We hire out and sell slope-care machines to contractors who mow dikes, road banks and railway cuttings.
We need a radio-controlled tracked flail mower, so that nobody has to stand on the bank.

1. Volume is 40 a year, at a works cost of no more than €28,000 each.
2. The flail head is 1,250 mm wide and cuts long grass and light scrub. It must cut to within 120 mm of a fence on either side.
3. It must work, climb and stand on banks of up to 50 degrees, in any heading, with the engine running.
4. On level ground it must reach at least 8 km/h.
5. It may be at most 2,700 mm long, 1,600 mm wide and 1,100 mm high, and weigh at most 650 kg dry. With its head off, the carrier must pass a 1,350 mm gate.
6. Mean ground pressure may be at most 15 kPa.
7. Cutting height must be adjustable from 30 mm or lower to 80 mm or higher. The head must follow ground that tilts 10 degrees to either side, without the operator's help.
8. Heads are exchanged on site. Our other heads have three hoses (pressure, return and drain) with flat-face couplings to ISO 16028, DN12.
9. A stop, from the transmitter or at the machine, must halt travel and bring the flail to rest within 5 seconds. Reach through guards must satisfy ISO 13857.
10. Chaff blocks cooling air. The operator must be able to clear the intake by hand, without tools. Hammers must be replaceable with the rotor in place.
11. The maker is a steel fabricator with a small machine shop. There is no budget for steel moulds or pressing tools, and its gear cutting is limited to involute teeth.

**Design reasoning**

## What a 50-degree bank asks

I size for the full 650 kg. Straight up the bank, the pull is 650 × 9.81 × sin 50° = 4,885 N. A ten-tooth sprocket on a 72 mm pitch belt has a pitch radius of 114.6 mm, so each side needs 4,885 × 0.1146 / 2 = 280 N m. If one track does all the work in a turn, it needs 560 N m, and more as the belts scrub.

Across the bank, the lower belt's outer edge is 695 mm from the middle. The centre of mass must therefore stay below 695 / tan 50° = 583 mm. I put the crankshaft at 400 mm and the oil in the chassis. Nose down, the centre of mass must also lie 1.19 times its height behind the front axle. The carrier's 426 kg lie roughly 480 mm behind that axle and the lifted head's 138 kg 520 mm ahead of it, together about 235 mm behind. At a height of about 350 mm, 417 are needed, so the machine would tip forwards. Weight must move back or the tracks reach further forward; how far has to be worked out from the masses.

The belts touch the ground over 962 mm. At 15 kPa and 650 kg they must be at least 221 mm wide, so I take 230 mm.

## Main choices

| Question | Option | At the brief's limits | Result |
|---|---|---|---|
| Engine position | Across | Engine and pumps are 929 mm long; the narrowed belts leave 760 mm between them | Loses |
| | Lengthwise | Fits the length limit | Chosen |
| Track gauge | Fixed, wide | 1,394 mm over the handles; misses the gate | Loses |
| | Fixed, narrow | Tipping limit drops to 610 / tan 50° = 512 mm | Loses |
| | Telescoping | 1,394 mm at work, 1,224 mm for the gate | Chosen |
| Track drive | Fast motor and planetary gear | One more bought unit a side | Loses on cost |
| | Slow orbital motor, direct | 400 N m rated, 560 peak | Chosen |
| Flail drive | Motor on the rotor's end | A 152 mm motor leaves 172 mm uncut | Loses |
| | V-belts | About 15 to 18 kW in this guard, an estimate | Loses |
| | Toothed belt | About 35 kW, for the supplier to confirm | Chosen |
| Air intake | Flat screen over the cooler | 0.15 m², down among the chaff | Loses |
| | Raised screen box | 0.37 m² gross, all above 790 mm | Chosen |

## Tracks that slide into the chassis

Each track hangs on two 50 × 50 × 4 tubes in square sleeves. With the whole machine on one track, each tube sees 6,380 × 310 / 2 / 9,500 mm³ = 104 MPa at the sleeve's mouth, against S355's 355. A climb loads the rear tube more, a lifted head the front one, and shocks and weld fatigue come on top: these have to be worked out before release. Screws clamp the tubes, and a cross bolt sets either gauge.

A 200 cm³ motor drives each sprocket. The hub also runs in a bearing in the outer plate's cap, which takes part of the belt's pull off the motor. The motor's spring-applied brake holds 450 N m against the 280 needed.

A 14 cm³ pump at 3,600 rpm could turn the motor at 252 rpm. I allow for leakage and count on 230 rpm, which is 9.9 km/h.

Grip is less certain. At 50 degrees the pull is 1.19 times the load on the ground, so rubber alone won't do. Zigzag steel cleats, 12 mm high, are screwed to the belt's core bars.

## Fuel and oil that stay where they are needed

The engine is a 25.4 kW diesel, ordered with lubrication for gradients of 120 %, which is 50 degrees. The fuel tank straddles the bell housing and has a tap under each leg, so on a bank the lower leg can feed the engine.

The front chassis bay is the oil tank. A header tank keeps it full, so the suction pipe doesn't draw air on a bank. This also saves a separate large tank.

## A flail that cuts beside a fence

The motor gives 55 N m at 2,800 rpm, or 16.1 kW. It sits above and behind the rotor and drives it 1:1. The belt's pull is 55 / 0.0509 = 1,080 N. With a shock factor of 1.4 the drive needs 22.5 kW, which rules out the V-belts. The shop can't cut these pulley teeth, so I buy the pulleys.

The hammers reach 165 mm from the axis and run at 48 m/s. Sixteen of them stand in eight rows, in an order that balances the rotor. Their bolts come out with the rotor in place. Self-aligning bearings accept a welded rotor's small errors.

## Lifting and following the ground

I estimate the head at 138 kg. Held 0.95 m from the lift pivot, it needs 138 × 9.81 × 0.95 = 1,290 N m. Two 32/20 cylinders at 120 bar give 11,760 N. Their lever is shortest at the top of travel, 216 mm, where they still give 2,540 N m. Springs take part of the weight.

A float valve lets the head follow the ground up and down. A 50 mm pin lets it roll 12 degrees each way, and a hand plunger locks it level for transport. Turning the ground roller's brackets sets the cut to about 25, 65 or 95 mm.

## What forty a year means for the pieces

| Pieces | Material | Process |
|---|---|---|
| Track plates, tubes, sleeves, lift | S355 | Laser or saw, weld |
| Chassis, flail housing | S235, mostly 3 to 5 mm | Laser, fold, weld |
| Fuel tank, hood, duct | DC01, 1.5 to 2 mm | Laser, fold, weld |
| Sprockets | Wear steel 450 HB | Laser, weld to hub |
| Track rollers | PA6 | Turn |
| Axles, bearing cases | C45 | Turn |
| Rotor | S355 | Weld, straighten, grind, balance |
| Cleats (3,040 a year), hammers (640) | 42CrMo4 | Investment-cast by a foundry, harden |
| Curtains | EPDM | Laser |

Folded sheet needs no dedicated tools, but its shapes must be flat panels with straight bends. The foundry's wax moulds can't be steel either; the price of aluminium ones is still to be asked. The lift's bores for its bushes are finished after welding.

## Hoses, wires and the stop

The flail's three hoses end in DN12 couplings on the lift's right side. From there, slack loops follow the head. The hoses from the tank's rear wall are corrugated suction hose. Their bend radius of twice the bore is for the supplier to confirm.

The transmitter and the stop button act on two relays in series. If either drops, the pumps centre, the brakes close, the fuel shuts off and a valve brakes the flail. There are no travel or lift position sensors: the operator steers by eye.

## Assembly and service

The chassis is welded and coated first. The engine goes in from above, followed by tank, cooler and panels. The tracks slide in from the sides, and the head is pinned on last.

To change heads, one drives out a spring pin, parts three couplings and draws the head's pin out of its collar. Rubber latches free the duct's flap, which swings 151.5 degrees for cleaning.

## Check against the brief

| Need | Verdict |
|---|---|
| Cost | Not costed: quotes must be added up before release. Direct track motors, folded sheet and the oil tank in the chassis serve it |
| 1,250 mm cut | Met: the hammers sweep 1,250. A rotor and housing 8 mm shorter would make the machine 4 mm narrower, but cut only 1,242 |
| Fence, 120 mm | Met: 95 mm right, 72 mm left |
| 50-degree bank | Torque for a straight climb and brakes met. Missed in a turn on one track: that needs more than the motor's 560 N m, so the motor must be larger: up to 200 × 9.9 / 8 = 247 cm³ keeps 8 km/h, and the size has to be worked out from the scrub. Missed nose down with the head lifted: the machine would tip forwards, so weight must move back or the tracks reach further forward. Turning, grip, tipping and the fuel feed from a low tank to be tested in every heading, head down and lifted, after these changes |
| 8 km/h | 9.9 by calculation with the 200 cm³ motors. Larger ones may bring it down to 8, which then hangs on the leakage I allowed for: to be tested with them |
| Size | Met: about 2,430 × 1,417 × 981 mm |
| Gate | Met: 1,224 mm with the tracks set in; how the travel hoses lie at this gauge is to be tested |
| 650 kg | Met: 564 kg by the mass budget |
| 15 kPa | Met: 12.5 dry, 14.4 at 650 kg |
| Cutting height | Met: about 25 to 95 mm |
| Side tilt | Met: 12 degrees |
| Head exchange | Met: three DN12 couplings |
| Stop: travel, and flail in 5 s | Travel to be tested. Flail missed by calculation: about 0.27 kg m² × 293 / 15 N m = 5.3 s, friction aside. The brake valve must go from 50 to about 66 bar for 4 s, and then be tested |
| ISO 13857 | Met at the belt guard's slots and, with the engine at rest on its mounts, at the fan guard's holes. Missed at the openings in the engine's side panels, through which a hand may reach the fan belt, and at the gap round the fan's spindle, up to 16 mm wide in its corners: the moving parts lie far nearer than the 850 and 120 mm asked. A mesh guard round fan belt and spindle must bar both. It has to pass between the belt and an oil cooler hose 14 mm away, while the engine moves on its mounts, so its shape and fixing have to be worked out; what it costs in cooling air is to be tested. The belt guard's 11 mm grease hole is less than 5 mm from a turning bolt, so a rubber plug shuts it |
| Intake, hammers | Met: the screen is wiped and the flap unlatched by hand; the hammers' bolts draw out with the rotor in place |

One trade-off remains. Climbing 50 degrees at full speed takes 4,885 × 2.76 = 13.5 kW. With the flail's 16.1 kW that exceeds the engine, so the operator must slow down.

The front curtain hangs 254 mm below its clamp strip, and the hammer circle comes within 216 mm of the strip. Pushed in freely, the curtain's edge would touch the hammers and wear, and worn short, it would let stones out. So a tube runs behind it from end plate to end plate, 74 mm below the strip. The curtain bends over the tube, and its edge stays about 30 mm off the hammers. Whether long grass still feeds in is to be tested.

The rear curtain hangs 108 mm below its strip, and the hammers come within 55 mm of that. The ground roller holds it off only at the 25 mm cut, so it needs a tube too.

## Open fan belt, weak turns, tipping forwards

The model that follows doesn't yet have the fan belt's guard, the larger track motors, the stronger flail brake, the rear curtain's tube or the change against tipping forwards. The guard holds up any run of the machine, brake and tube any run of the flail, and the motors and the change against tipping any trial on a bank.

design.py (build123d, millimetres) builds the pieces and their assembly, and ends with product, the parts list, where each made piece names the folder of its shop programs. Its other words: bodies: what moves as one, the first standing still; joins: how the copies of a body hold; joints: a tree, each at 0 in the pose drawn; stops: copies that meet at the end of a range; loops: pins that close a linkage; couples: gears, screws, belts and cables; rolls: how it runs on the floor; springs: their two ends; cables: drawn only; order: each copy with the way it comes from, and how far; show: about six seconds of the product at work; along: threaded on before the wire is fixed; yearly: how many are made in a year; spec: the ratings, loads, sizes and flows of such a product; drives: what moves each axis; tools: tool points with their payload. Part 1 of 6:

FILE: design.py
"""Radio-controlled tracked slope mower with a 1250 mm flail head. x forward, y left, z up, the floor at z = 0.

Flat plates are drawn in their own XY plane (Y is the machine's z), turned pieces along their own Z,
and folded panels and large units about the machine's datum, on the floor under the tracks' apex.
"""

import functools
import itertools
import math

from build123d import *
from build123d.topology import SkipClean


SIDES = (1, -1)  # left, right
X, Y, Z = Vector(1, 0, 0), Vector(0, 1, 0), Vector(0, 0, 1)
PITCH = {3: 0.5, 4: 0.7, 5: 0.8, 6: 1, 8: 1.25, 10: 1.5, 12: 1.75, 14: 2}
CLEAR = {3: 3.4, 4: 4.5, 5: 5.5, 6: 6.6, 8: 9, 10: 11, 12: 13.5, 14: 14.5}
HEXAGON = {6: (10, 4), 8: (13, 5.3), 10: (16, 6.4), 12: (18, 7.5), 14: (21, 8.8)}  # across flats, head
LOCK_NUT = {6: (5.2, 7), 8: (6.8, 9.2), 10: (8.4, 11.4), 12: (10.8, 14.4), 14: (12.8, 17)}  # hexagon, overall
KEYWAY_H = 3.4  # in a hub: DIN 6885, for keys 8 x 7 and 10 x 8
SEAM = 0.3  # a hole is this much wider than what is welded into it
CAP_HEAD = {3: 5.5, 4: 7, 5: 8.5, 6: 10, 8: 13, 10: 16, 12: 18}
WASHER = (10.5, 20, 2)  # ISO 7089 M10
NIPPLE_D, NIPPLE_THREAD, NIPPLE_HEAD = 6, 5.5, 6.5  # DIN 71412 M6
STRAIGHT_NIPPLE, ANGLED_NIPPLE = (7, 3, 0, 3, 0), (9, 12.5, 90, 8, 4.5)  # forms A and C: flats, body, the head's lean, its height and its offset

# ---- Tracks: sizes across are measured from the middle of the belt
TRACK_Y = 580
BELT_W, BELT_T, BELT_PITCH, BELT_LINKS = 230, 22, 72, 38
TREAD_W, TREAD_H = 44, 8
WINDOW = (26, 19)  # for the sprocket's teeth, along and across
GUIDE_LUG, GUIDE_Y = (34, 18, 24), 22
CLEAT_T, CLEAT_WEB, CLEAT_EYE, CLEAT_EYE_T = 12, 5, 26, 5
BELT_PHASE = 0.25  # links by which the belt stands past the sprocket's lowest point
CLEAT_ZIGZAG = [(4, -112), (17, -97), (-17, -48), (17, 0), (-17, 48), (17, 97), (4, 112)]
CLEAT_BOLTS = [(2, -95), (2, 0), (2, 95)]
CORE_THREAD, BOSS_THREAD = 27, 16  # from the tread: through each end of the core bar, and only into its boss in the middle, where the sprocket drives it
TEETH, TOOTH_ROOT, TOOTH_TIP, TOOTH_H, WHEEL_T = 10, 22, 12, 17, 15
PITCH_R = TEETH * BELT_PITCH / (2 * math.pi)
WHEEL_R, ROLLER_R = PITCH_R - BELT_T / 2, 78
BELT_FLOOR = CLEAT_T + TREAD_H + BELT_T  # the inside of the lower run
SPROCKET, IDLER, APEX = (392, BELT_FLOOR + WHEEL_R), (-570, BELT_FLOOR + WHEEL_R), (12, 380)
ROAD_ROLLERS = [(x, BELT_FLOOR + ROLLER_R) for x in (220, -11, -246, -408)]
STAY_FOOT, STAY_W, STAY_T = (-29, 260), 26, 4
BELT_WHEELS = [(*SPROCKET, PITCH_R), (*APEX, ROLLER_R + BELT_T / 2), (*IDLER, PITCH_R)]
PLATE_T, PLATE_Y = 4, 65
PLATE_WINDOWS = [[(-400, 165), (-180, 165), (-180, 270), (-400, 190)], [(165, 165), (280, 165), (280, 210), (165, 275)]]  # in the inner plate
PLATE_CORNERS = [(*SPROCKET, 76), (*APEX, 22), (*IDLER, 68)]
PLATE_SLOT, SPARE_BOLT = [(-375, 237), (-397, 200), (-406, 158)], (-353, 128)  # in the outer plate
WHEEL_HALF, ROLLER_GAP, IDLER_HUB_D, WHEEL_BORE = 54, 34, 66, 44
WAIST_D, WAIST_BORE = 46, 34  # of a roller: the idler passes over it to the slack end of its slot
B6205, B2207, B6010 = (25, 52, 15, 33.6), (35, 72, 23, 46), (50, 80, 16, 60)  # bore, outside, width, inner ring's outside
SEAT_GRIP, JOURNAL_GRIP, RING_PLAY = 0.012, 0.01, 0.02  # a bearing's interference in its seat (N7) and on its journal (k5), and the play of a ring that slides
TOLERANCE_RING, WAVE_GRIP = (52, 54, 14), 0.04  # its waves keep a bearing tight in polyamide that swells or warms
AXLE_D, AXLE_TAP = 31, 24
SWELL_ROOM = 0.8  # beside each spacer: the inner rings slide out on the axle as a wet roller grows
SLOT_TRAVEL, TENSION_BAR, TENSION_BLOCK, TENSION_LUG, TENSION_LUG_X = (-14, 36), 25, (-15, 35), 20, -485  # slack, the belt has 70 to spare for lifting its lugs over the idler
CROSS_X, CROSS_Z, CROSS_TUBE, CROSS_WALL, CROSS_START = (108, -122), 180, 50, 4, 110
TUBE_PAD = (30, 250, 1.5)  # under each cross tube and on its front: they bear the clamp screws and leave 0.5 of play in the sleeve
TUBE_FLANGE, TUBE_FLANGE_BOLTS = (76, 120, 10), (48, 88)
WIDTH_BOLT_Y, WIDTH_STEP = 220, 85  # the second hole in each cross tube sets the tracks in to 1220 overall
GUIDE_RAIL, GUIDE_RAIL_X, GUIDE_RAIL_Z = (20, 6), (-560, 335), 85
HANDLES = [(206, 212, -22), (-292, 212, 12)]  # x, z, slope
HANDLE_D, HANDLE_SPAN, HANDLE_H, HANDLE_R = 12, 116, 42, 24
CAP_D, CAP_H, CAP_RIM, CAP_DISH, CAP_BORE, CAP_PCD, CAP_SPIGOT = 130, 40, 7, 6, 72, 104, 88
MOTOR_PILOT, MOTOR_PCD, MOTOR_SHAFT = 82.55, 106.4, 32  # SAE A face
HUB_D, HUB_HALF, HUB_NECK, HUB_POCKET, HUB_KEY = 60, 28, 56, 42, (10, 8, 50)  # DIN 6885 A

# ---- Chassis: outlines are (x, z) in side view, with a corner's radius as a third number
FRAME_Y, FRAME_T, FLOOR_T, DECK_T = 160, 4, 3, 4
PIVOT, PIVOT_D, SHAFT_LEAD = (-40, 290), 30, 1.5
ANCHOR, ANCHOR_TUBE, ANCHOR_WALL, ANCHOR_Y, PIN_D = (71, 503), 42.4, 5, 243, 20
DECK_Z, DECK_FRONT, DECK_Y, DECK_WINDOW = 250, -232, 229, ((-620, -262), 125)
DECK_TONGUE = (-135, 85)  # front end and inner edge of the seats for the engine's front mounts
DECK_NOTCH = (5, 84)  # in its front edge: room for the feed pump as the engine shifts on its mounts
BOX_X, BOX_Y, BOX_Z, BOX_T = (-100, 22), 265, 400, 5
SHELF_Z, SHELF_X, SHELF_NOSE, SHELF_WINDOW = 564, (-40, 120, 190), 76, ((76, 0), (176, 92))
FRONT_X, FRONT_Z, LID_Z, LID_X = 556, 335, 300, 150  # the front bay is the oil tank
FRAME_OUTLINE = [(-700, 196, 20), (-600, 138, 40), (500, 138, 30), (FRONT_X, 198), (FRONT_X, FRONT_Z), (146, FRONT_Z, 20), (120, SHELF_Z), (22, SHELF_Z), (14, BOX_Z + BOX_T, 10),
                 (BOX_X[0] - BOX_T, BOX_Z + BOX_T), (-112, FRONT_Z, 10), (-200, FRONT_Z, 20), (-226, DECK_Z - DECK_T), (-700, DECK_Z - DECK_T)]
FLOOR_PROFILE = [(-690, 200), (-596, 146), (496, 146), (FRONT_X - FLOOR_T, 206), (FRONT_X - FLOOR_T, FRONT_Z)]
SLEEVE, SLEEVE_WALL, CLAMP_Y = 60, 4, (195, 245)
SLEEVE_X, SLEEVE_Z = [x + TUBE_PAD[2] / 2 for x in CROSS_X], CROSS_Z + CROSS_TUBE / 2 + SLEEVE_WALL - SLEEVE / 2  # its roof rests on the cross tube
POST, POST_WALL, POST_TOP = 30, 3, 780
POST_SLEEVE_D, POST_SLEEVE_WALL, POST_HOLE = 12, 1.5, 12.2
FRONT_POST_X, MID_POST_X, MID_POST_W, MID_POST_TOP, REAR_POST_X, REAR_POST_W, REAR_POST_TOP = -255, -530, 50, 470, -725, 80, 790
RIGHT_RAIL_X, TOP_DECK_BOLTS_X = -420, (-445, -595)
WIDE_HOSE, NARROW_HOSE, PIPE_STUB, PIPE_WALL, PIPE_BEAD = 32, 19, 45, 2, 1  # the hoses' bores; each pipe takes two clips behind its bead
SUCTION_AT, RETURN_AT, RISER_AT, LEAK_AT = (115, 240), (314, 0), (312, -66), (312, 97)  # in the tank's rear wall; in its lid
PUMP_PIPES = [(48, 228), (-30, 228)]  # charge pump's suction and case drain
BAFFLE_Y, BAFFLE_END, BAFFLE_GAP = 30, 450, 6  # the returning oil goes round its front end, and air passes over it
HEADER_L, HEADER_Y, HEADER_Z, HEADER_EAR = 120, (-170, -60), (670, 800), (14, 4)
SUMP_PLUG, FLOOR_HOLES = (-430, 0), [((-430, 0), 80), ((-10, 0), 40)]  # under the sump's plug, and to drain the engine bay
DRAIN_AT, DRAIN_BOSS, DRAIN_PITCH, DRAIN_Z = (470, 0), (14, 28, 12), 1.5, 140
RIVET_NUT_D, RIVET_NUT_L, RIVET_NUT_THREAD = 9, 11.2, 6.5  # M6, as set
BATTERY_X, BATTERY, TRAY_T = 406, (127, 187, 203), 8
BATTERY_ROD_Y, BATTERY_ROD_D, BATTERY_ROD_THREAD = 106, 8, 30

# ---- Engine and pumps
CRANK_Z, FAN_Z, ENGINE_X, ENGINE_TOP = 400, 600, (-610, -250), 745
MOUNTS = [(x, side * y) for x, y in ((-165, 120), (-590, 172)) for side in SIDES]  # the front pair, beside the bell housing, bears two thirds of engine and pumps
MOUNT_D, MOUNT_H, FOOT_T, OIL_FILLER = 50, 30, 10, (-456, 178, 492)
FUEL_FILTER_AT, FUEL_FILTER_D, FUEL_FILTER_Z = (-340, 155), 76, (285, 395)
BELL_X, BELL_D, BELL_PCD, BELL_SPIGOT = (-200, -130), 280, 258, 236
FLYWHEEL_X, COUPLING_PCD = -215, 150
PUMP_PILOT, PUMP_BOLTS, PUMP_END = 101.6, 146, 130  # SAE B
FAN_BELT_X, FAN_PULLEYS, ALTERNATOR = -630, (100, 80, 63), (-138, 490)  # crankshaft, fan, alternator
FAN_X, SHROUD_HALF, FAN_GUARD_X, FAN_GUARD_BOLTS = -672, 172, -648.5, [(-668, FAN_Z + side * 45) for side in SIDES]
FAN_GUARD_EYE, FAN_GUARD_HOLES = 28, ("round", (8, 8), (10, 8.7), 0.5)  # half the opening for the fan's spindle; no finger gets through the holes
COOLER_X, COOLER_Z, COOLER_BOLTS_Z = (-752, -696), (400, 832), (530, 640, 745)
VALVE_BOLTS, FILTER_AT = [(x, side * 75) for x in (-25, 95) for side in SIDES], (150, 0)

# ---- Fuel tank: a saddle over the bell housing; sizes are those of its inside
TANK_T, TANK_X, TANK_Y = 2, (-69, -224), (210, 253)  # front, rear
TANK_TOP, TANK_SHOULDER, TANK_KNEE, TANK_FOOT, TANK_FOOT_X = 840, 792, 590, 397, (-121, -174)
TANK_VALLEY, TANK_TUNNEL = (150, 85, 775), (148, 556)
FILLER_X, FILLER_D, FILLER_H, FILLER_THREAD, TANK_BOLTS_Z, TANK_BOSS_D = -150, 60, 52, 10, (625, 730), 24
FUEL_TAP_Y, FUEL_RETURN, FUEL_HOLE, FUEL_TAIL = 190, (110, 735), 10, (9, 28)  # a feed from each leg of the saddle; the return is in the back

# ---- Hood and nose; sizes are those of their inside
HOOD_T, MESH_T, HOOD_Y, HOOD_REAR_Y, HOOD_FRAME, HOOD_TOP_FRAME = 2, 1, 145, 206, 24, 20
HOOD_PROFILE = [(495, 494), (415, 749), (235, 842), (-64, 840)]
HOOD_CUT = [(-64, 662), (110, 663), (235, 573)]
HINGE_D, HINGE_L, HINGE_PIN = 10, 140, 6
HOOD_HINGE_Y, HOOD_OPEN, HOOD_LATCH_AT, HOOD_LATCH_OPEN, KEEPER_DROP = 72, 70, 42, 190, 32  # open, the hood leans forward, past its dead centre
HOOD_STAY_R, HOOD_STAY_W, HOOD_STAY_T, HOOD_STAY_Y, HOOD_PEG, HOOD_PEG_ANGLE = 66, 30, 4, 139, (10, 20), 182
NOSE_CHIN, NOSE_Y, NOSE_BOLTS = (FRONT_X, 348), 170, [(-100, 318), (100, 318)]
NOSE_LUG_X, NOSE_LUG, NOSE_LUG_T = 300, (40, 32), 3
NOSE_REAR = [(150, 473), (150, 338), (520, 338)]
NOSE_WINDOW = [(385, 358), (420, 476), (250, 492), (174, 445), (174, 358)]
NOSE_FRONT_WINDOW = ((92, 472), (44, 392))  # half width and height, top and bottom
HOOD_MESH = ("diamond", (8, 12), (15, 12), 0.5)

# ---- Cooling duct and screen box
GUARD_T = 1.5
DUCT_FRONT, DUCT_TOP, DUCT_FOOT, DUCT_BOW = -762, (-1048, 790), (-790, 388), (47, 80)
FLAP_Z, FLAP_FRONT, FLAP_Y, FLAP_OPEN, RIM_T, RIM_EAR = (246, 386.5), -733, DECK_Y + 0.5, 151.5, 2, (-735, 201)
SCREEN_X, SCREEN_Y, SCREEN_TOP, SCREEN_BOW, SCREEN_WIRE = (-790, -1040), 221, 980, (44, 78), 8
SCREEN_FRAME, SCREEN_BEND, GAUZE_T, GAUZE_EDGE = 12, 8, 0.6, 3
GAUZE = ("slot", (1, 154), (3, 160), 0)
RIM_BOLTS = [(-795, -55), (-795, 55), (-1112, 0)]
LATCH_Z, FLAP_LATCH_Z, LATCH_SETBACK, LATCH_FOOT, LATCH_ROOT, LATCH_GRIP, LATCH_H, LATCH_OPEN = (445, 587, 728), (285, 342), 15, 4, -10.5, -56, 22, 195

# ---- Side panels and what they carry
PANEL_T, PANEL_REAR, PANEL_BOLTS_X, LOW_BOLTS_Z, HIGH_BOLTS_Z = 2, -704, -696, (310, 430), (482, 700)
CONTROL_OUTLINE = [(PANEL_REAR, 456), (-505, 456), (-505, 565), (-415, 565), (-415, 456), (-234, 456), (-234, 788), (PANEL_REAR, 788)]
RECEIVER, RECEIVER_SIZE = (-343, 690), (140, 52, 194)
DISPLAY, DISPLAY_SIZE = (-566, 739), (192, 68, 122)
KEY_SWITCH, KEY_SWITCH_SIZE = (-562, 545), (84, 58, 90)
MESH_GUARD = [(-528, 262), (-234, 262), (-234, 452), (-528, 452)]
BELT_SCREEN = [(PANEL_REAR, 252), (-532, 252), (-532, 398), (-640, 398), (-640, 444), (PANEL_REAR, 444)]
COOLER_STRIP = [(DUCT_FRONT, 392), (PANEL_REAR - 2, 392), (PANEL_REAR - 2, 789), (DUCT_FRONT, 789)]
COOLER_GUARD = [COOLER_STRIP[0], (-552, 392), (-534, 410), (-534, 552), (-640, 552), (-686, 590), (-686, 789), COOLER_STRIP[3]]
RIGHT_PANEL = [(PANEL_REAR, 254), (-234, 254), (-234, 526), (-530, 526), (-530, 388), (PANEL_REAR, 388)]
RIGHT_WINDOW = ((-425, 476), (125, 62))
HEAT_SHIELD = [(-672, 575, 40), (-416, 575, 20), (-416, 802, 24), (-672, 802, 24)]
SILENCER_AT, SILENCER_X, SILENCER_D, SILENCER_FEET_X = (-302, 697), (-648, -392), 120, (-600, -450)
SHIELD_ARC, SHIELD_TURN, SHIELD_SLOT, SHIELD_ROWS = 250, 155, (56, 8), 9
TOP_DECK_T, TOP_DECK_X, TOP_DECK_Z, TOP_DECK_Y = 2, (-417, -622, -720), 853, 186
STOP_AT, JUNCTION_AT, JUNCTION = (-674, 148), (-514, -25), (190, 190, 58)
BOARD, BOARD_BOLTS, BOARD_Z = (160, 150, 1.6), (150, 140), 10
BATTERY_PLUG, PLUG_PITCH, PLUG_H, PLUG_PEGS = (-60, -60), 5.7, 15, (3, 6.17, 6)  # Mega-Fit header; its two pegs' holes lie across and behind pin 1
CLEANER_AT, CLEANER_D, STACK_AT = (-335, 818), 122, (-371, -48)

# ---- Lift
ARM_Y, ARM_T, HITCH_X, HITCH_T, HITCH_Z = 220, 15, 624, 8, (182, 347)
ARM_OUTLINE = [(PIVOT[0] - 40, 250, 36), (150, 240), (420, 226), (540, HITCH_Z[0]), (HITCH_X, HITCH_Z[0]), (HITCH_X, HITCH_Z[1]), (530, HITCH_Z[1]), (460, 302), (150, 306), (PIVOT[0] - 40, 332, 36)]
ARM_PIN, BEAM_X, BEAM_T, BEAM_DRAIN = (557, 267), 600, 4, (150, 206)  # the beam is a box behind the hitch plate
HITCH_EAR, HITCH_EAR_D = (90, 378), 40
LIFT_RANGE, FLOAT_RANGE = (-5, 22), 12
BOSS_D, BOSS_Y = 50, (FRAME_Y + 2.5, BOX_Y - 2.5)
PIVOT_BUSH, FLOAT_BUSH = (30, 34, 26, 42), (50, 55, 30, 65)  # bore, outside, length, flange
BUSH_GRIP, PIVOT_NIPPLE_Y, GREASE_WAY = 0.06, 230, 4  # grease goes in between each pair of bushes
BUSH_PLAY = 0.05  # pressed in, a bush closes to its nominal bore; the play comes off the shaft (e7)
EYE_W, EYE_ROOM, BARREL_D, BARREL_L, ROD_D = 25, 26, 42, 323, 20
CYLINDER_Y = ANCHOR_Y + EYE_ROOM / 2
SPOOL_L, SPOOL_NECK = 43, (25, 9)  # its neck takes the spring's loop or the chain
PIN_L = EYE_ROOM + SPOOL_L
SPRING_Y, SPRING_END, SPRING_D, SPRING_WIRE = ANCHOR_Y + PIN_L - SPOOL_NECK[1] / 2, (282, 342), 48, 7
CHAIN_WIRE, CHAIN_LINKS, CHAIN_SAG = 7, 8, (8, 32, 48, 56, 54, 40, 13)
BRACKET_T, BRACKET_X, BRACKET_Y, BRACKET_TOP = 5, 537, (222, 318), 547
BRACKET_HOLES = ((274, 470), (60, 88))  # in the left one
COUPLERS = [(294, 516), (246, 520), (250, 442)]  # pressure, drain, return
FLOAT_Z, FLOAT_BOSS_D, FLOAT_BOSS_X, FLOAT_STOP_Y, FLOAT_STOP_D, THRUST_D = 290, 75, (592, 664), 96, 35, 150
LOCK_AT, LOCK_BAR, LOCK_RISE, LOCK_BEND, LOCK_FOOT = (200, 268), (8, 30), (-22, 28), 12, 24  # the plunger that keeps the lifted head level, and its bracket
LOCK_D, LOCK_PITCH, LOCK_THREAD, LOCK_HEXAGON, LOCK_KNOB, LOCK_PIN, LOCK_TRAVEL = 16, 1.5, 26, (19, 8), (31, 29), 10, 8

# ---- Flail head; the housing's profile is that of its inside
HEAD_Y, END_T, HOUSING_T = 640, 5, 4
HOUSING = [(1276, 282), (1276, 319), (1061, 257), (1011, 340), (893, 375), (780, 335), (672, 186), (672, 140)]
END_LOWER = [(636, 256, 30), (644, 56, 25), (1281, 56, 190), (1281, 325), (1063, 262), (1014, 344)]
END_TOP, END_TOWER = [(893, 380), (778, 339), (668, 300, 40)], [(905, 377), (800, 506, 20), (712, 540, 20), (628, 476, 20), (632, 380)]
RIB_T, RIB_H, RIB_Y, CHEEK_Y = 8, 25, 172, 98
HEAD_PLATE_X, HEAD_PLATE = (672, 684), (126, 212, 360)  # half width, bottom, top
ROTOR, ROTOR_TUBE, ROTOR_WALL, ROTOR_HALF = (897, 190), 114.3, 5, 631
BEARING_CASE_D, BEARING_BOLTS, DRIVE_D, DRIVE_KEY = 96, (55, 55), 30, (8, 7, 32)
CASE_L, CASE_FLOOR, BEARING_FLOAT = 64, 27, 3  # the right bearing is held by both rings, and the left one slides this far each way
ROTOR_SEAL, DRIVE_SEAL = (45, 72, 8), (35, 52, 7)  # shaft, bore, width
SHAFT_CLIP, BORE_CLIP = (33, 1.6, 1.5, 4), (75, 2.65, 2.5, 6.4)  # the groove's diameter and width, the ring's thickness and breadth: DIN 471 and 472
GRINDING_RELIEF = (2, 0.2)
STUB_D, STUB_DISC_Y, STUB_DISC_T, PLUG_WELD = 46, (466, 566), 10, 10  # two discs square each stub in the tube; the inner one is plug-welded
WEIGHT_Y, WEIGHT_ANGLES, WEIGHT = 540, (45, 90), (40, 10, 8)  # arc, height, thickness of the balance weights
HAMMER_ROWS = (0, 4, 2, 6, 4, 0, 6, 2, 5, 1, 7, 3, 1, 5, 3, 7)  # eighths of a turn, in an order that leaves neither a force nor a couple
HAMMERS, HAMMER_PIVOT, HAMMER_W, HAMMER_EYE, HAMMER_BORE, CUT_WIDTH = len(HAMMER_ROWS), 82, 84, (36, 34), 20.5, 1250
HAMMER_BUSH = (15, 20, HAMMER_EYE[1] + 1)  # the bolt clamps it between the lugs, and the hammer swings on it
HAMMER_PROFILE = [(8, -8), (56, -8), (70, -2), (78, 10), (79, 34), (77, 34), (68, 16), (58, 7), (8, 8)]
LUG_T, LUG_R = 8, 19
DRIVE_SHOULDER = DRIVE_SEAL[0] - 0.1
FLAIL_MOTOR_BOLTS, FLAIL_MOTOR_PILOT, FLAIL_MOTOR_FLANGE = (71.5, 96), 50, 20  # group 2 flange
TOOTH_PITCH, PULLEY_TEETH, DRIVE_BELT_TEETH = 8, 40, 112  # 8M
DRIVE_BELT_W, DRIVE_BELT_T, CORD_RISE = 36, 2.5, 0.8  # its back's thickness and its cords' height over the pulley
BELT_TOOTH, PULLEY_GAP = (4.8, 3.4), (5.4, 3.6)  # width, depth; round at the end
BELT_CENTRES, BELT_ANGLE, BELT_TRAVEL = (DRIVE_BELT_TEETH - PULLEY_TEETH) * TOOTH_PITCH / 2, 125, (-20, 18)  # the motor slides in to lay the belt on, and out to take it up
MOTOR_CLAMP, JACK_PAD, JACK_SIDE, JACK_LUG, JACK_LUG_AT, JACK_L = (96, 120, 10), 76, 22, (16, 20, 16), 183, 70
PULLEY_D, PULLEY_W, PULLEY_Y, PULLEY_FLANGE, PULLEY_RECESS = PULLEY_TEETH * TOOTH_PITCH / math.pi, 45, 657, (110, 3), 7
SLOT_COVER, SLOT_COVER_T = (85, 125), 1.5
BELT_GUARD_Y, GUARD_POST_AT, GUARD_POST_D, GUARD_PEG = 712, 104, 24, (10, 30)
GUARD_FRONT = [(890, 116), (954, 138), (966, 200), (883, 352), (789, 495), (705, 523)]
GUARD_REAR = [GUARD_FRONT[-1], (636, 469), (642, 387), (690, 325), (838, 140), GUARD_FRONT[0]]
GUARD_SLOTS, GUARD_SLOT, GUARD_SLOT_FIRST, GUARD_SLOT_STEP, GUARD_SLOT_SLOPE = 6, (100, 4), (708, 446), (11, -16.5), 35
SKID_T, SKID_D, SKID_WALL, SKID_R, SKID_RUN = 6, 26.9, 2.6, 200, [(732, 20), (1291, 20), (1291, 277)]
SKID_PLATE = [(893, 14), (1296, 14, 205), (1296, 296, 10), (1236, 298, 14), (1228, 128, 115), (1044, 128, 40), (1023, 205, 300), (997, 256, 17), (962, 240, 17), (989, 186, 250), (1006, 104, 30), (893, 98, 8)]
SKID_PIVOT, SKID_BOLT, SKID_SWING, SKID_TAIL, SKID_SLEEVE = (662, 74), (1020, 122), 18, 16, (10.5, 16, 34)  # the skid swings down about its rear end
ROLL_D, ROLL_WALL, ROLL_X, ROLL_BOLTS, ROLL_BRACKET_T = 88.9, 3.2, 735, [(865, 97), (815, 97)], 10
ROLL_SETTINGS = (0, 19, 38)  # turned so far about its front screw, the roll sets the cut to 25, 65 or 95
GUSSET_X, GUSSET_T, GUSSET_LEAN, FRONT_GUSSET = (700, 850), 5, 14, [(0, 0), (100, 0), (100, 10), (14, 70), (0, 70)]
REAR_GUSSET, GUSSET_WINDOW = [(0, 0), (166, 0), (166, 50), (46, 240), (0, 240)], [(24, 125), (90, 125), (40, 205), (24, 205)]
SPARE_HOLES = [(736, 110), (739, 84), (787, 98)]
CURTAIN_T, CURTAIN_H, CURTAIN_BOLTS, CLAMP_STRIP = 4, (274, 128), 7, (20, 6)
CURTAIN_BAR = (1250, 210)  # pushed in, the front curtain bends over it and stays off the hammers


# ---- Helpers

def place(point, way=Z, x_dir=None):
    """A place whose Z points along way."""
    return Location(Plane(Vector(point), z_dir=way, x_dir=x_dir or (Y if abs(Vector(way).normalized().X) > 0.999 else X - Vector(way) * (Vector(way).X / Vector(way).length ** 2))))


def upright(y, x=0, z=0, turn=0):
    """The place of a piece that is drawn in side view."""
    return Location((x, y, z), (90, 0, 0)) * Rot(0, 0, turn)


def polar(centre, r, degrees):
    return centre[0] + r * math.cos(math.radians(degrees)), centre[1] + r * math.sin(math.radians(degrees))


def angle_of(a, b):
    return math.degrees(math.atan2(b[1] - a[1], b[0] - a[0]))


def toward(a, b, distance):
    return polar(a, distance, angle_of(a, b))


def arc_of(centre, r, start, end):
    return Edge.make_three_point_arc(*(polar(centre, r, angle) for angle in (start, (start + end) / 2, end)))


def circle_of(pcd, count, start=45, centre=(0, 0)):
    return [polar(centre, pcd / 2, start + k * 360 / count) for k in range(count)]


def corners_of(centre, size):
    return [(centre[0] + a * size[0] / 2, centre[1] + b * size[1] / 2) for a in SIDES for b in SIDES]


def outline(points, radius=0):
    """A flat face through corners (u, v), or (u, v, radius) where a corner has a radius of its own."""
    wire = Wire.make_polygon([p[:2] for p in points])
    face = Face(wire)
    for p in points:
        if r := p[2] if len(p) > 2 else radius:
            face = face.fillet_2d(r, [face.vertices().sort_by_distance((*p[:2], 0))[0]])
    return face if face.normal_at().Z > 0 else -face


def spans(wheels):
    """Round wheels (u, v, r), anticlockwise: the angles at which a taut band meets and leaves each."""
    leave = [math.degrees(math.atan2(b[1] - a[1], b[0] - a[0]) - math.acos((a[2] - b[2]) / math.dist(a[:2], b[:2]))) for a, b in zip(wheels, wheels[1:] + wheels[:1])]
    return [(leave[k - 1], leave[k - 1] + (leave[k] - leave[k - 1]) % 360) for k in range(len(wheels))]


def band(wheels, grow=0):
    """The face inside a taut band round the wheels."""
    arcs = [Edge.make_three_point_arc(*(polar(w, w[2] + grow, t) for t in (a, (a + b) / 2, b))) for w, (a, b) in zip(wheels, spans(wheels))]
    return Face(Wire([e for a, b in zip(arcs, arcs[1:] + arcs[:1]) for e in (a, Edge.make_line(a @ 1, b @ 0))]))


def holes(points, d):
    """In a sketch: round holes."""
    return [Pos(*p) * Face(Wire.make_circle(d / 2)) for p in points]


def slot(a, b, w):
    return band([(*a, w / 2), (*b, w / 2)])


def swing_slot(centre, r, start, end, pin, slack=0.5):
    """In a sketch: a curved slot whose ends stop a pin at these angles."""
    short = math.degrees(slack / r)
    return SlotArc(arc_of(centre, r, start + short, end - short), pin + 2 * slack, mode=Mode.SUBTRACT)


def block(x, y, z, radius=0, axis=Axis.Z):
    """A box between two values on each axis, its edges along one axis rounded."""
    box = Solid.make_box(abs(x[1] - x[0]), abs(y[1] - y[0]), abs(z[1] - z[0]), Plane((min(x), min(y), min(z))))
    return box.fillet(radius, box.edges().filter_by(axis)) if radius else box


def rod(a, b, d):
    a, b = Vector(a), Vector(b)
    return Solid.make_cylinder(d / 2, (b - a).length, Plane(place(a, b - a)))


def half_section(points):
    """The face (r, z) that a round piece is revolved from."""
    return Face(Wire.make_polygon([(r, 0, z) for r, z in points]))


def turned(points, at=Location()):
    return at * Solid.revolve(half_section(points), 360, Axis.Z)


def bent(points, radius):
    """A line through points, its corners rounded."""
    pts = [Vector(p) for p in points]
    edges, start = [], pts[0]
    for a, b, c in zip(pts, pts[1:], pts[2:]):
        u, v = (b - a).normalized(), (c - b).normalized()
        back = radius * math.tan(math.radians(u.get_angle(v)) / 2)
        edges += [Edge.make_line(start, b - u * back), Edge.make_tangent_arc(b - u * back, u, start := b + v * back)]
    return Wire([*edges, Edge.make_line(start, pts[-1])])


def pipe(points, d, radius):
    """A round bar through points, its corners bent."""
    return Solid.sweep(Face(Wire.make_circle(d / 2, Plane(Vector(points[0]), z_dir=Vector(points[1]) - Vector(points[0])))), bent(points, radius))


def blind_thread(d, depth, floor=None):
    """Half the section of a tapped hole from z = 0 down: the thread, and the drill to the floor or three pitches further."""
    core, floor = (d - PITCH[d]) / 2, floor or depth + 3 * PITCH[d]
    return [(d / 2, 0), (d / 2, -depth), (core, -depth), (core, -floor), (0, -floor - core * math.tan(math.radians(31)))]


def bores(places, d, depth):
    """Holes under screws: from each place, against its Z."""
    return [at * Solid.make_cylinder(d / 2, depth, Plane((0, 0, -depth))) for at in places]


def under(places, depth):
    return [at * Pos(0, 0, -depth) for at in places]


def behind(places, grip):
    """The places of the nuts on these screws."""
    return [at * Pos(0, 0, -grip) * Rot(180, 0, 0) for at in places]


def threads(places, d, depth, male=False, pitch=None):
    """The threads of a bought unit."""
    return [{"male": male, "d": d, "pitch": pitch or PITCH[d], "from": list(at.position), "to": list((at * Pos(0, 0, -depth)).position)} for at in places]


def between(a, b, x):
    return x, a[1] + (b[1] - a[1]) * (x - a[0]) / (b[0] - a[0])


def edges_of(points):
    return zip(points, [*points[1:], points[0]])


def inset(points, margins):
    """An anticlockwise outline with its edges moved inward, all by one margin or each by its own."""
    margins = margins if isinstance(margins, list) else [margins] * len(points)
    lines = []
    for (a, b), margin in zip(edges_of(points), margins):
        nx, ny = (a[1] - b[1]) / math.dist(a[:2], b[:2]), (b[0] - a[0]) / math.dist(a[:2], b[:2])
        lines.append((nx, ny, nx * a[0] + ny * a[1] + margin))
    return [((p[2] * q[1] - q[2] * p[1]) / (p[0] * q[1] - q[0] * p[1]), (p[0] * q[2] - q[0] * p[2]) / (p[0] * q[1] - q[0] * p[1])) for p, q in zip([lines[-1], *lines], lines)]


def perforation(zone, pattern):
    """The wires of a field of holes inside an outline. pattern: (shape, (w, h), (pitch across, pitch up), stagger)."""
    shape, (w, h), (du, dv), stagger = pattern
    inside = lambda u, v: sum((a[1] > v) != (b[1] > v) and u < a[0] + (v - a[1]) * (b[0] - a[0]) / (b[1] - a[1]) for a, b in edges_of(zone)) % 2
    us, vs = [p[0] for p in zone], [p[1] for p in zone]
    columns, rows = int((max(us) - min(us) - w) / du) + 1, int((max(vs) - min(vs) - h) / dv) + 1
    hole = Wire.make_circle(w / 2) if shape == "round" else Wire.make_polygon(corners_ring(w, h) if shape == "slot" else [(0, -h / 2), (w / 2, 0), (0, h / 2), (-w / 2, 0)])
    centres = [((min(us) + max(us)) / 2 + (i - (columns - 1) / 2 + stagger * (k % 2)) * du, (min(vs) + max(vs)) / 2 + (k - (rows - 1) / 2) * dv) for k in range(rows) for i in range(columns)]
    return [Pos(*c) * hole for c in centres if all(inside(*p) for p in corners_ring(w, h, c))]


def pierced(face, wires):
    return Face(face.outer_wire(), [*face.inner_wires(), *wires])


def plane_of(points):
    """The plane of an outline, its X level."""
    loop = [Vector(p) for p in points]
    normal = sum((a.cross(b) for a, b in edges_of(loop)), Vector()).normalized()
    return Plane(loop[0], x_dir=Z.cross(normal) if abs(normal.Z) < 0.999 else X - normal * normal.X, z_dir=normal)


def flat_in(plane, points):
    return [tuple(plane.to_local_coords(Vector(p)))[:2] for p in points]


def face_of(points):
    return Face(Wire.make_polygon(points))


def folded(t, panels, cuts=(), radius=None, pattern=None, margin=12, plain=()):
    """Sheet metal. panels: flat outlines on one face of the sheet, anticlockwise as seen from the side that the metal lies on.
    Where two panels have an edge in common, the sheet is bent. cuts: faces that are cut out of the panel they lie in; pattern perforates each panel that plain doesn't number."""
    radius = radius or 1.5 * t
    loops = [[Vector(p) for p in panel] for panel in panels]
    planes = [plane_of(loop) for loop in loops]
    waste = [[c for c in cuts if all(abs(plane.to_local_coords(Vector(v)).Z) < 0.001 for v in (c.center(), *c.vertices()))] for plane in planes]
    bends = []
    for i, k in itertools.combinations(range(len(loops)), 2):
        for a, b in edges_of(loops[i]):
            if any(a == d and b == c for c, d in edges_of(loops[k])):
                along = (b - a).normalized()
                inward = planes[i].z_dir.cross(along), along.cross(planes[k].z_dir)
                angle = math.copysign(planes[i].z_dir.get_angle(planes[k].z_dir), -inward[1].dot(planes[i].z_dir))
                reach = radius if angle > 0 else -radius - t
                back = reach * math.tan(math.radians(angle / 2))
                p, q = a - along * 2 * t, b + along * 2 * t  # past the bend's ends, as its relief
                for n, way in zip((i, k), inward):
                    waste[n].append(face_of([p - way * t, q - way * t, q + way * back, p + way * back]))
                bends.append((i, k, a, along, [way * back for way in inward], angle, reach))
    faces = [[f for f in (face_of(loop).cut(*gone).faces() if gone else [face_of(loop)]) if f.area > 10 * t * t] for loop, gone in zip(loops, waste)]
    solids = []
    for i, k, a, along, backs, angle, reach in bends:
        runs = [[sorted((e @ end - a).dot(along) for end in (0, 1)) for f in faces[n] for e in f.edges() if all((e @ end - a - back).cross(along).length < 0.001 for end in (0, 1))]
                for n, back in zip((i, k), backs)]
        for one, other in itertools.product(*runs):
            if min(one[1], other[1]) - max(one[0], other[0]) > t:
                p, q, up = a + backs[0] + along * max(one[0], other[0]), a + backs[0] + along * min(one[1], other[1]), planes[i].z_dir
                solids.append(Solid.revolve(face_of([p, q, q + up * t, p + up * t]), abs(angle), Axis(p - up * reach, along * math.copysign(1, angle))))
    for n, (own, loop, plane) in enumerate(zip(faces, loops, planes)):
        wires = [plane.location * w for w in perforation(inset(flat_in(plane, loop), margin), pattern)] if pattern and n not in plain else []
        solids += [Solid.extrude(pierced(face, wires) if wires else face, plane.z_dir * t) for face in own]
    with SkipClean():
        return solids[0].fuse(*solids[1:], glue=True, tol=0.0001)


def both_sides(plane):
    """The places of a flat piece, drawn about its middle plane, on the left and on the right."""
    flip = lambda v: Vector(v.X, -v.Y, v.Z)
    return [plane.location, place(flip(plane.origin), -flip(plane.z_dir), flip(plane.x_dir))]


def left_and_right(at):
    """The places of a piece that is the same on both sides of its own XZ plane."""
    left, right = both_sides(Plane(at))
    return [left, right * Rot(180, 0, 0)]


def handed(panels, side):
    return panels if side > 0 else [other_side(panel) for panel in panels]


def across(points, y):
    """Places for screws that go in from both sides: the left ones, then the right ones."""
    return [place((p[0], side * y, p[1]), Y * side) for side in SIDES for p in points]


def from_side(points, y, way=None):
    return [place((p[0], y, p[1]), way or Y * math.copysign(1, y)) for p in points]


def from_above(points, z, way=Z):
    return [place((*p, z), way) for p in points]


def from_front(points, x, way=X):
    return [place((x, *p), way) for p in points]


def strip(profile, start, end):
    """The panels of a sheet of one profile, between the offsets start and end."""
    return [[Vector(a) + start, Vector(b) + start, Vector(b) + end, Vector(a) + end] for a, b in zip(profile, profile[1:])]


def at_y(y, points):
    return [Vector(p[0], y, p[1]) for p in points]


def other_side(points):
    """The same outline on the other side of the machine."""
    return [Vector(p.X, -p.Y, p.Z) for p in map(Vector, reversed(points))]


# ---- Standard parts

@functools.cache
def make_screw(standard):
    kind, size = standard.split()
    d, length = map(int, size[1:].split("x"))
    with BuildPart() as screw:
        Cylinder(d / 2, length, align=(Align.CENTER, Align.CENTER, Align.MAX))
        if kind == "ISO4017":
            with BuildSketch():
                RegularPolygon(HEXAGON[d][0] / 2, 6, major_radius=False)
            extrude(amount=HEXAGON[d][1])
        else:
            high = d if kind == "ISO4762" else 0.55 * d
            head = [(CAP_HEAD[d] / 2, 0), (CAP_HEAD[d] / 2, high)] if kind == "ISO4762" else [(0.875 * d, 0), (0.85 * d, 0.18 * d), (0.45 * d, high)]
            revolve(half_section([(0, 0), *head, (0, high)]), Axis.Z)
            with BuildSketch(Plane.XY.offset(high)):
                RegularPolygon(d / 3, 6, major_radius=False)
            extrude(amount=-0.55 * high, mode=Mode.SUBTRACT)
    return screw.part


@functools.cache
def make_nut(standard):
    kind, size = standard.split()
    d = int(size[1:])
    flank, high = LOCK_NUT[d] if kind == "ISO7040" else [LOCK_NUT[d][0] if kind == "ISO4032" else d / 2] * 2
    with BuildPart() as nut:
        with BuildSketch():
            RegularPolygon(HEXAGON[d][0] / 2, 6, major_radius=False)
        extrude(amount=flank)
        Cylinder(0.45 * HEXAGON[d][0], high, align=(Align.CENTER, Align.CENTER, Align.MIN))
        Hole(d / 2)
    return nut.part


def make_ring(bore, outside, width):
    with BuildPart() as ring:
        with BuildSketch():
            Circle(outside / 2)
            Circle(bore / 2, mode=Mode.SUBTRACT)
        extrude(amount=width)
    return ring.part


def race(size, seat, gap):
    r, width = size[3] / 2 + 3 * gap, size[2]
    with BuildPart() as ring:
        revolve(half_section([(seat, 0), (r, 0), (r, width / 3 + gap), (r - 1.5, width / 3 + gap), (r - 1.5, 2 * width / 3 - gap), (r, 2 * width / 3 - gap), (r, width), (seat, width)]), Axis.Z)
    return ring.part


def make_inner_ring(size):
    return race(size, size[0] / 2, 0)


def make_outer_ring(size):
    return race(size, size[1] / 2, 0.1)


def make_circlip(clip, way):
    """In its groove, on a shaft (way 1) or in a bore (-1); of even breadth"""
    groove, _, t, breadth = clip
    with BuildPart() as ring:
        with BuildSketch():
            Circle(groove / 2 + max(way * breadth, 0))
            Circle(groove / 2 + min(way * breadth, 0), mode=Mode.SUBTRACT)
            Rectangle(1.4 * breadth, groove, align=(Align.CENTER, Align.MAX), mode=Mode.SUBTRACT)
            add(holes([polar((0, 0), (groove + way * breadth) / 2, side * 16 - 90) for side in SIDES], 2.5), mode=Mode.SUBTRACT)
        extrude(amount=t)
    return ring.part


def make_seal(size):
    """Rotary shaft seal; its open side is up."""
    lip, rim, w = size[0] / 2 - 0.05, size[1] / 2 + 0.04, size[2]
    with BuildPart() as seal:
        revolve(half_section([(lip + 1.8, 0), (rim - 0.7, 0), (rim, 0.8), (rim, w), (rim - 2.5, w), (rim - 2.5, 2), (lip + 3, 2), (lip + 3, w - 0.5), (lip + 1.8, w - 0.5), (lip, w - 2), (lip, w - 2.5), (lip + 1.8, 2)]), Axis.Z)
    return seal.part


def hexagon(flats, high):
    return Solid.extrude(outline(circle_of(flats / math.cos(math.pi / 6), 6, 0)), Z * high)


def make_cone_nipple(flats, body, lean, z, f):
    along = (math.sin(math.radians(lean)), 0, math.cos(math.radians(lean)))
    with BuildPart() as nipple:
        Cylinder(NIPPLE_D / 2, NIPPLE_THREAD, align=(Align.CENTER, Align.CENTER, Align.MAX))
        chamfer(nipple.edges().group_by(Axis.Z)[0], 0.6)
        with BuildSketch():
            RegularPolygon(flats / 2, 6, major_radius=False, rotation=30)
        extrude(amount=body)
        with BuildSketch(Plane(origin=(0, 0, z), x_dir=(along[2], 0, -along[0]), z_dir=(0, -1, 0))):
            Polygon((0, 0), (3, 0), (3, f), (2.45, f + 1.4), (2.45, f + 2.8), (NIPPLE_HEAD / 2, f + 3.8), (NIPPLE_HEAD / 2, f + 4.9), (1.6, f + 7.5), (0, f + 7.5), align=None)
        revolve(axis=Axis((0, 0, z), along))
        with Locations(Plane(origin=(0, 0, z), x_dir=(along[2], 0, -along[0]), z_dir=along).offset(f + 7.5)):
            Cylinder(1, 1, mode=Mode.SUBTRACT)
            with Locations((0, 0, -0.9)):
                Sphere(0.9)  # the ball that closes it
        with Locations((0, 0, -NIPPLE_THREAD)):
            Cylinder(1.25, NIPPLE_THREAD + z, align=(Align.CENTER, Align.CENTER, Align.MIN), mode=Mode.SUBTRACT)
    return nipple.part


def key_shape(size, shaft, z):
    """A parallel key in the +X side of a shaft along Z."""
    w, h, length = size
    return block((shaft / 2 - 0.6 * h, shaft / 2 + 0.4 * h), (-w / 2, w / 2), (z - length / 2, z + length / 2), w / 2 - 0.01, Axis.X)


def make_key(size, shaft):
    with BuildPart() as key:
        add(key_shape(size, shaft, 0))
    return key.part


def keyway_depth(shaft):
    return shaft / 2 + KEYWAY_H

def box_tube(w, h, wall):
    """The section of a cold-formed box tube."""
    return outline(corners_ring(w, h), 2 * wall).cut(outline(corners_ring(w - 2 * wall, h - 2 * wall), wall))


def corners_ring(w, h, centre=(0, 0)):
    return [(centre[0] + a * w / 2, centre[1] + b * h / 2) for a, b in ((-1, -1), (1, -1), (1, 1), (-1, 1))]


# ---- Track units

def belt_stations(offset):
    """One place a link on the belt's pitch line, in side view: X along the belt, Z out of it. Link 0 lies under the sprocket."""
    runs = []
    for k, (wheel, (a, b)) in enumerate(zip(BELT_WHEELS, spans(BELT_WHEELS))):
        ahead = BELT_WHEELS[(k + 1) % 3]
        runs += [(wheel[2] * math.radians(b - a), wheel, a, True), (math.dist(polar(wheel, wheel[2], b), polar(ahead, ahead[2], b)), wheel, b, False)]
    stations = []
    for link in range(BELT_LINKS):
        s = (link + offset + BELT_PHASE) % BELT_LINKS * sum(run[0] for run in runs) / BELT_LINKS
        for length, wheel, angle, curved in runs:
            if s <= length:
                break
            s -= length
        angle += math.degrees(s / wheel[2]) if curved else 0
        point = polar(polar(wheel, wheel[2], angle), 0 if curved else s, angle + 90)
        stations.append(place((*point, 0), (*polar((0, 0), 1, angle), 0), (*polar((0, 0), 1, angle + 90), 0)))
    return stations


CLEAT_SEATS = [at * Pos(0, 0, BELT_T / 2 + TREAD_H) for at in belt_stations(0.5)]
CORE_SEATS, BOSS_SEATS = ([at * Pos(*p) for at in CLEAT_SEATS for p in bolts] for bolts in (CLEAT_BOLTS[::2], CLEAT_BOLTS[1:2]))


def make_track_belt():
    """Endless rubber belt with steel cords. Its steel core bars run the whole width, and their tapped bosses come up to the tread, so that each cleat is screwed onto steel."""
    long, wide, high = GUIDE_LUG
    with BuildPart() as belt:
        with BuildSketch():
            add(band(BELT_WHEELS, BELT_T / 2))
            add(band(BELT_WHEELS, -BELT_T / 2), mode=Mode.SUBTRACT)
        extrude(amount=BELT_W / 2, both=True)
        tread = block((-TREAD_W / 2, TREAD_W / 2), (-BELT_W / 2, BELT_W / 2), (-TREAD_H - 5, 0))
        guide = Solid.extrude(Face(Wire.make_polygon(at_y(-wide / 2, [(-long / 2, 4), (long / 2, 4), (long / 5, -high), (-long / 5, -high)]))), Y * wide)
        add([at * tread for at in CLEAT_SEATS] + [at * Pos(0, side * GUIDE_Y, -BELT_T - TREAD_H) * guide for at in CLEAT_SEATS for side in SIDES])
        window = block((-WINDOW[0] / 2, WINDOW[0] / 2), (-WINDOW[1] / 2, WINDOW[1] / 2), (-BELT_T / 2 - 3, BELT_T / 2 + 1))
        add([at * window for at in belt_stations(0)] + bores(CORE_SEATS, 8, CORE_THREAD) + bores(BOSS_SEATS, 8, BOSS_THREAD), mode=Mode.SUBTRACT)
    return belt.part


def make_cleat():
    with BuildPart() as cleat:
        with BuildSketch():
            add([slot(a, b, CLEAT_WEB) for a, b in zip(CLEAT_ZIGZAG, CLEAT_ZIGZAG[1:])])
        extrude(amount=CLEAT_T)
        with BuildSketch():
            add(holes(CLEAT_BOLTS, CLEAT_EYE))
            add(holes(CLEAT_BOLTS, CLEAR[8]), mode=Mode.SUBTRACT)
        extrude(amount=CLEAT_EYE_T)
        fillet([e for e in cleat.edges().filter_by_position(Axis.Z, CLEAT_EYE_T, CLEAT_EYE_T) if e.geom_type == GeomType.LINE], 1)
    return cleat.part


def track_plate_blank():
    """What both plates of a track frame have: the outline, the axles' holes and the idler's slot."""
    return band(PLATE_CORNERS).cut(*holes([APEX, STAY_FOOT, *ROAD_ROLLERS], CLEAR[12]), slot(*((IDLER[0] + u, IDLER[1]) for u in SLOT_TRAVEL), CLEAR[12]))


def make_inner_plate():
    with BuildPart() as plate:
        with BuildSketch():
            add(track_plate_blank())
            add(holes([SPROCKET], MOTOR_PILOT + 0.45) + holes(circle_of(MOTOR_PCD, 4, centre=SPROCKET), CLEAR[12]), mode=Mode.SUBTRACT)
            add([outline(window, 10) for window in PLATE_WINDOWS], mode=Mode.SUBTRACT)
            with Locations([(x, CROSS_Z) for x in CROSS_X]):
                RectangleRounded(CROSS_TUBE + SEAM, CROSS_TUBE + SEAM, 2 * CROSS_WALL, mode=Mode.SUBTRACT)
        extrude(amount=PLATE_T / 2, both=True)
    return plate.part


def make_outer_plate():
    with BuildPart() as plate:
        with BuildSketch():
            add(track_plate_blank())
            add(holes([SPROCKET], CAP_SPIGOT + 0.2) + holes(circle_of(CAP_PCD, 4, centre=SPROCKET), CLEAR[6]), mode=Mode.SUBTRACT)
            add(holes([p for x in CROSS_X for p in corners_of((x, CROSS_Z), TUBE_FLANGE_BOLTS)] + [SPARE_BOLT], CLEAR[10]), mode=Mode.SUBTRACT)
            SlotArc(Edge.make_three_point_arc(*PLATE_SLOT), CLEAR[12], mode=Mode.SUBTRACT)
            with Locations([(x, CROSS_Z) for x in CROSS_X]):
                RectangleRounded(CROSS_TUBE - 2 * CROSS_WALL, CROSS_TUBE - 2 * CROSS_WALL, CROSS_WALL, mode=Mode.SUBTRACT)
        extrude(amount=PLATE_T / 2, both=True)
    return plate.part


CROSS_LENGTH = TRACK_Y + PLATE_Y - 4 - CROSS_START
WIDTH_HOLES = [WIDTH_BOLT_Y - CROSS_START + k * WIDTH_STEP for k in (0, 1)]


def make_cross_tube():
    with BuildPart() as tube:
        extrude(box_tube(CROSS_TUBE, CROSS_TUBE, CROSS_WALL), CROSS_LENGTH, dir=Z)
        add([rod((-CROSS_TUBE, 0, z), (CROSS_TUBE, 0, z), CLEAR[12]) for z in WIDTH_HOLES], mode=Mode.SUBTRACT)
    return tube.part


def make_tube_pad():
    """X runs along the tube from its inner end. Under the tube, its holes take plug welds."""
    w, length, t = TUBE_PAD
    with BuildPart() as pad:
        with BuildSketch():
            RectangleRounded(length, w, 5, align=(Align.MIN, Align.CENTER))
            add(holes([(x, 0) for x in WIDTH_HOLES], CLEAR[12]), mode=Mode.SUBTRACT)
        extrude(amount=t)
    return pad.part


def make_tube_flange():
    with BuildPart() as flange:
        with BuildSketch():
            RectangleRounded(*TUBE_FLANGE[:2], 12)
            RectangleRounded(CROSS_TUBE + SEAM, CROSS_TUBE + SEAM, 2 * CROSS_WALL, mode=Mode.SUBTRACT)
            add(holes(corners_of((0, 0), TUBE_FLANGE_BOLTS), 10), mode=Mode.SUBTRACT)
        extrude(amount=TUBE_FLANGE[2])
    return flange.part


def make_guide_rail():
    with BuildPart() as rail:
        Box(GUIDE_RAIL_X[1] - GUIDE_RAIL_X[0], GUIDE_RAIL[1], GUIDE_RAIL[0], align=(Align.MIN, Align.CENTER, Align.MIN))
    return rail.part


HANDLE_PATH = at_y(0, [(-HANDLE_SPAN / 2, 0), (-HANDLE_SPAN / 2, HANDLE_H), (HANDLE_SPAN / 2, HANDLE_H), (HANDLE_SPAN / 2, 0)])


def make_handle():
    with BuildPart() as handle:
        add(pipe(HANDLE_PATH, HANDLE_D, HANDLE_R))
    return handle.part


def make_tension_lug():
    with BuildPart() as lug:
        Box(TENSION_BAR, TENSION_BAR, TENSION_LUG)
        Hole(12 / 2)
    return lug.part


def make_tension_block():
    with BuildPart() as piece:
        add(block(TENSION_BLOCK, (-TENSION_BAR / 2, TENSION_BAR / 2), (0, TENSION_BAR)))
        Hole(CLEAR[12] / 2)
    return piece.part


def make_apex_stay():
    with BuildPart() as stay:
        with BuildSketch():
            add(slot(APEX, STAY_FOOT, STAY_W))
            add(holes([APEX, STAY_FOOT], CLEAR[12]), mode=Mode.SUBTRACT)
        extrude(amount=STAY_T / 2, both=True)
    return stay.part


def make_hub_cap():
    """Holds the sprocket's outer bearing; its spigot stands in the outer plate."""
    r, seat, floor = CAP_D / 2, (B6010[1] + RING_PLAY) / 2, B6010[2] - PLATE_T + 1
    with BuildPart() as cap:
        revolve(half_section([(0, CAP_H - 14), (CAP_BORE / 2, CAP_H - 14), (CAP_BORE / 2, floor), (seat, floor), (seat, 0.8 - PLATE_T), (seat + 0.8, -PLATE_T),
                              (CAP_SPIGOT / 2 - 0.5, -PLATE_T), (CAP_SPIGOT / 2, 0.5 - PLATE_T), (CAP_SPIGOT / 2, 0), (r, 0), (r, CAP_H - 3), (r - 3, CAP_H),
                              (r - CAP_RIM, CAP_H), (r - CAP_RIM, CAP_H - CAP_DISH), (0, CAP_H - CAP_DISH)]), Axis.Z)
        with Locations(circle_of(CAP_PCD, 4)):
            Hole(CLEAR[6] / 2)
    return cap.part


def make_sprocket():
    with BuildPart() as sprocket:
        with BuildSketch():
            Circle(WHEEL_R)
            with PolarLocations(WHEEL_R, TEETH, start_angle=BELT_PHASE * 360 / TEETH - 90):
                add(outline([(-3, -TOOTH_ROOT / 2), (TOOTH_H, -TOOTH_TIP / 2, 3), (TOOTH_H, TOOTH_TIP / 2, 3), (-3, TOOTH_ROOT / 2)]))
            add(holes([(0, 0)], HUB_D + SEAM) + holes(circle_of(134, 5, 90), 42), mode=Mode.SUBTRACT)
        extrude(amount=WHEEL_T / 2, both=True)
    return sprocket.part


def make_sprocket_hub():
    """Keyed on the motor's shaft; its neck runs in the hub cap's bearing, which takes half of the belt's pull off the motor."""
    r, bore, journal, end = HUB_D / 2, MOTOR_SHAFT / 2, (B6010[0] + JOURNAL_GRIP) / 2, PLATE_Y + B6010[2]
    with BuildPart() as hub:
        revolve(half_section([(bore, 1 - HUB_HALF), (bore + 1, -HUB_HALF), (r - 1, -HUB_HALF), (r, 1 - HUB_HALF), (r, WHEEL_T), (HUB_NECK / 2, WHEEL_T + 2), (HUB_NECK / 2, PLATE_Y), (journal, PLATE_Y),
                              (journal, end - 1), (journal - 1, end), (HUB_POCKET / 2, end), (HUB_POCKET / 2, HUB_HALF), (bore, HUB_HALF)]), Axis.Z)
        Box(keyway_depth(MOTOR_SHAFT), HUB_KEY[0], 2 * HUB_HALF, align=(Align.MIN, Align.CENTER, Align.CENTER), mode=Mode.SUBTRACT)
    return hub.part


END_WASHER, HUB_WASHER = (11, 50, 6), (11, 40, 6)  # they hold pulleys, pins and hubs on their shafts


def make_end_washer():
    return make_ring(*END_WASHER)


def make_hub_washer():
    return make_ring(*HUB_WASHER)


def make_tolerance_ring():
    bore, outside, width = TOLERANCE_RING
    return make_ring(bore - WAVE_GRIP, outside + WAVE_GRIP, width)


def wheel_bore(d, *waist):
    """Half the section of a wheel's bore, from +Z down, with a seat for a 6205 bearing at each end."""
    seat, floor = (d - SEAT_GRIP) / 2, WHEEL_HALF - B6205[2]
    upper = [(seat + 0.8, WHEEL_HALF), (seat, WHEEL_HALF - 0.8), (seat, floor), (WHEEL_BORE / 2, floor), *waist]
    return upper + [(r, -z) for r, z in reversed(upper)]
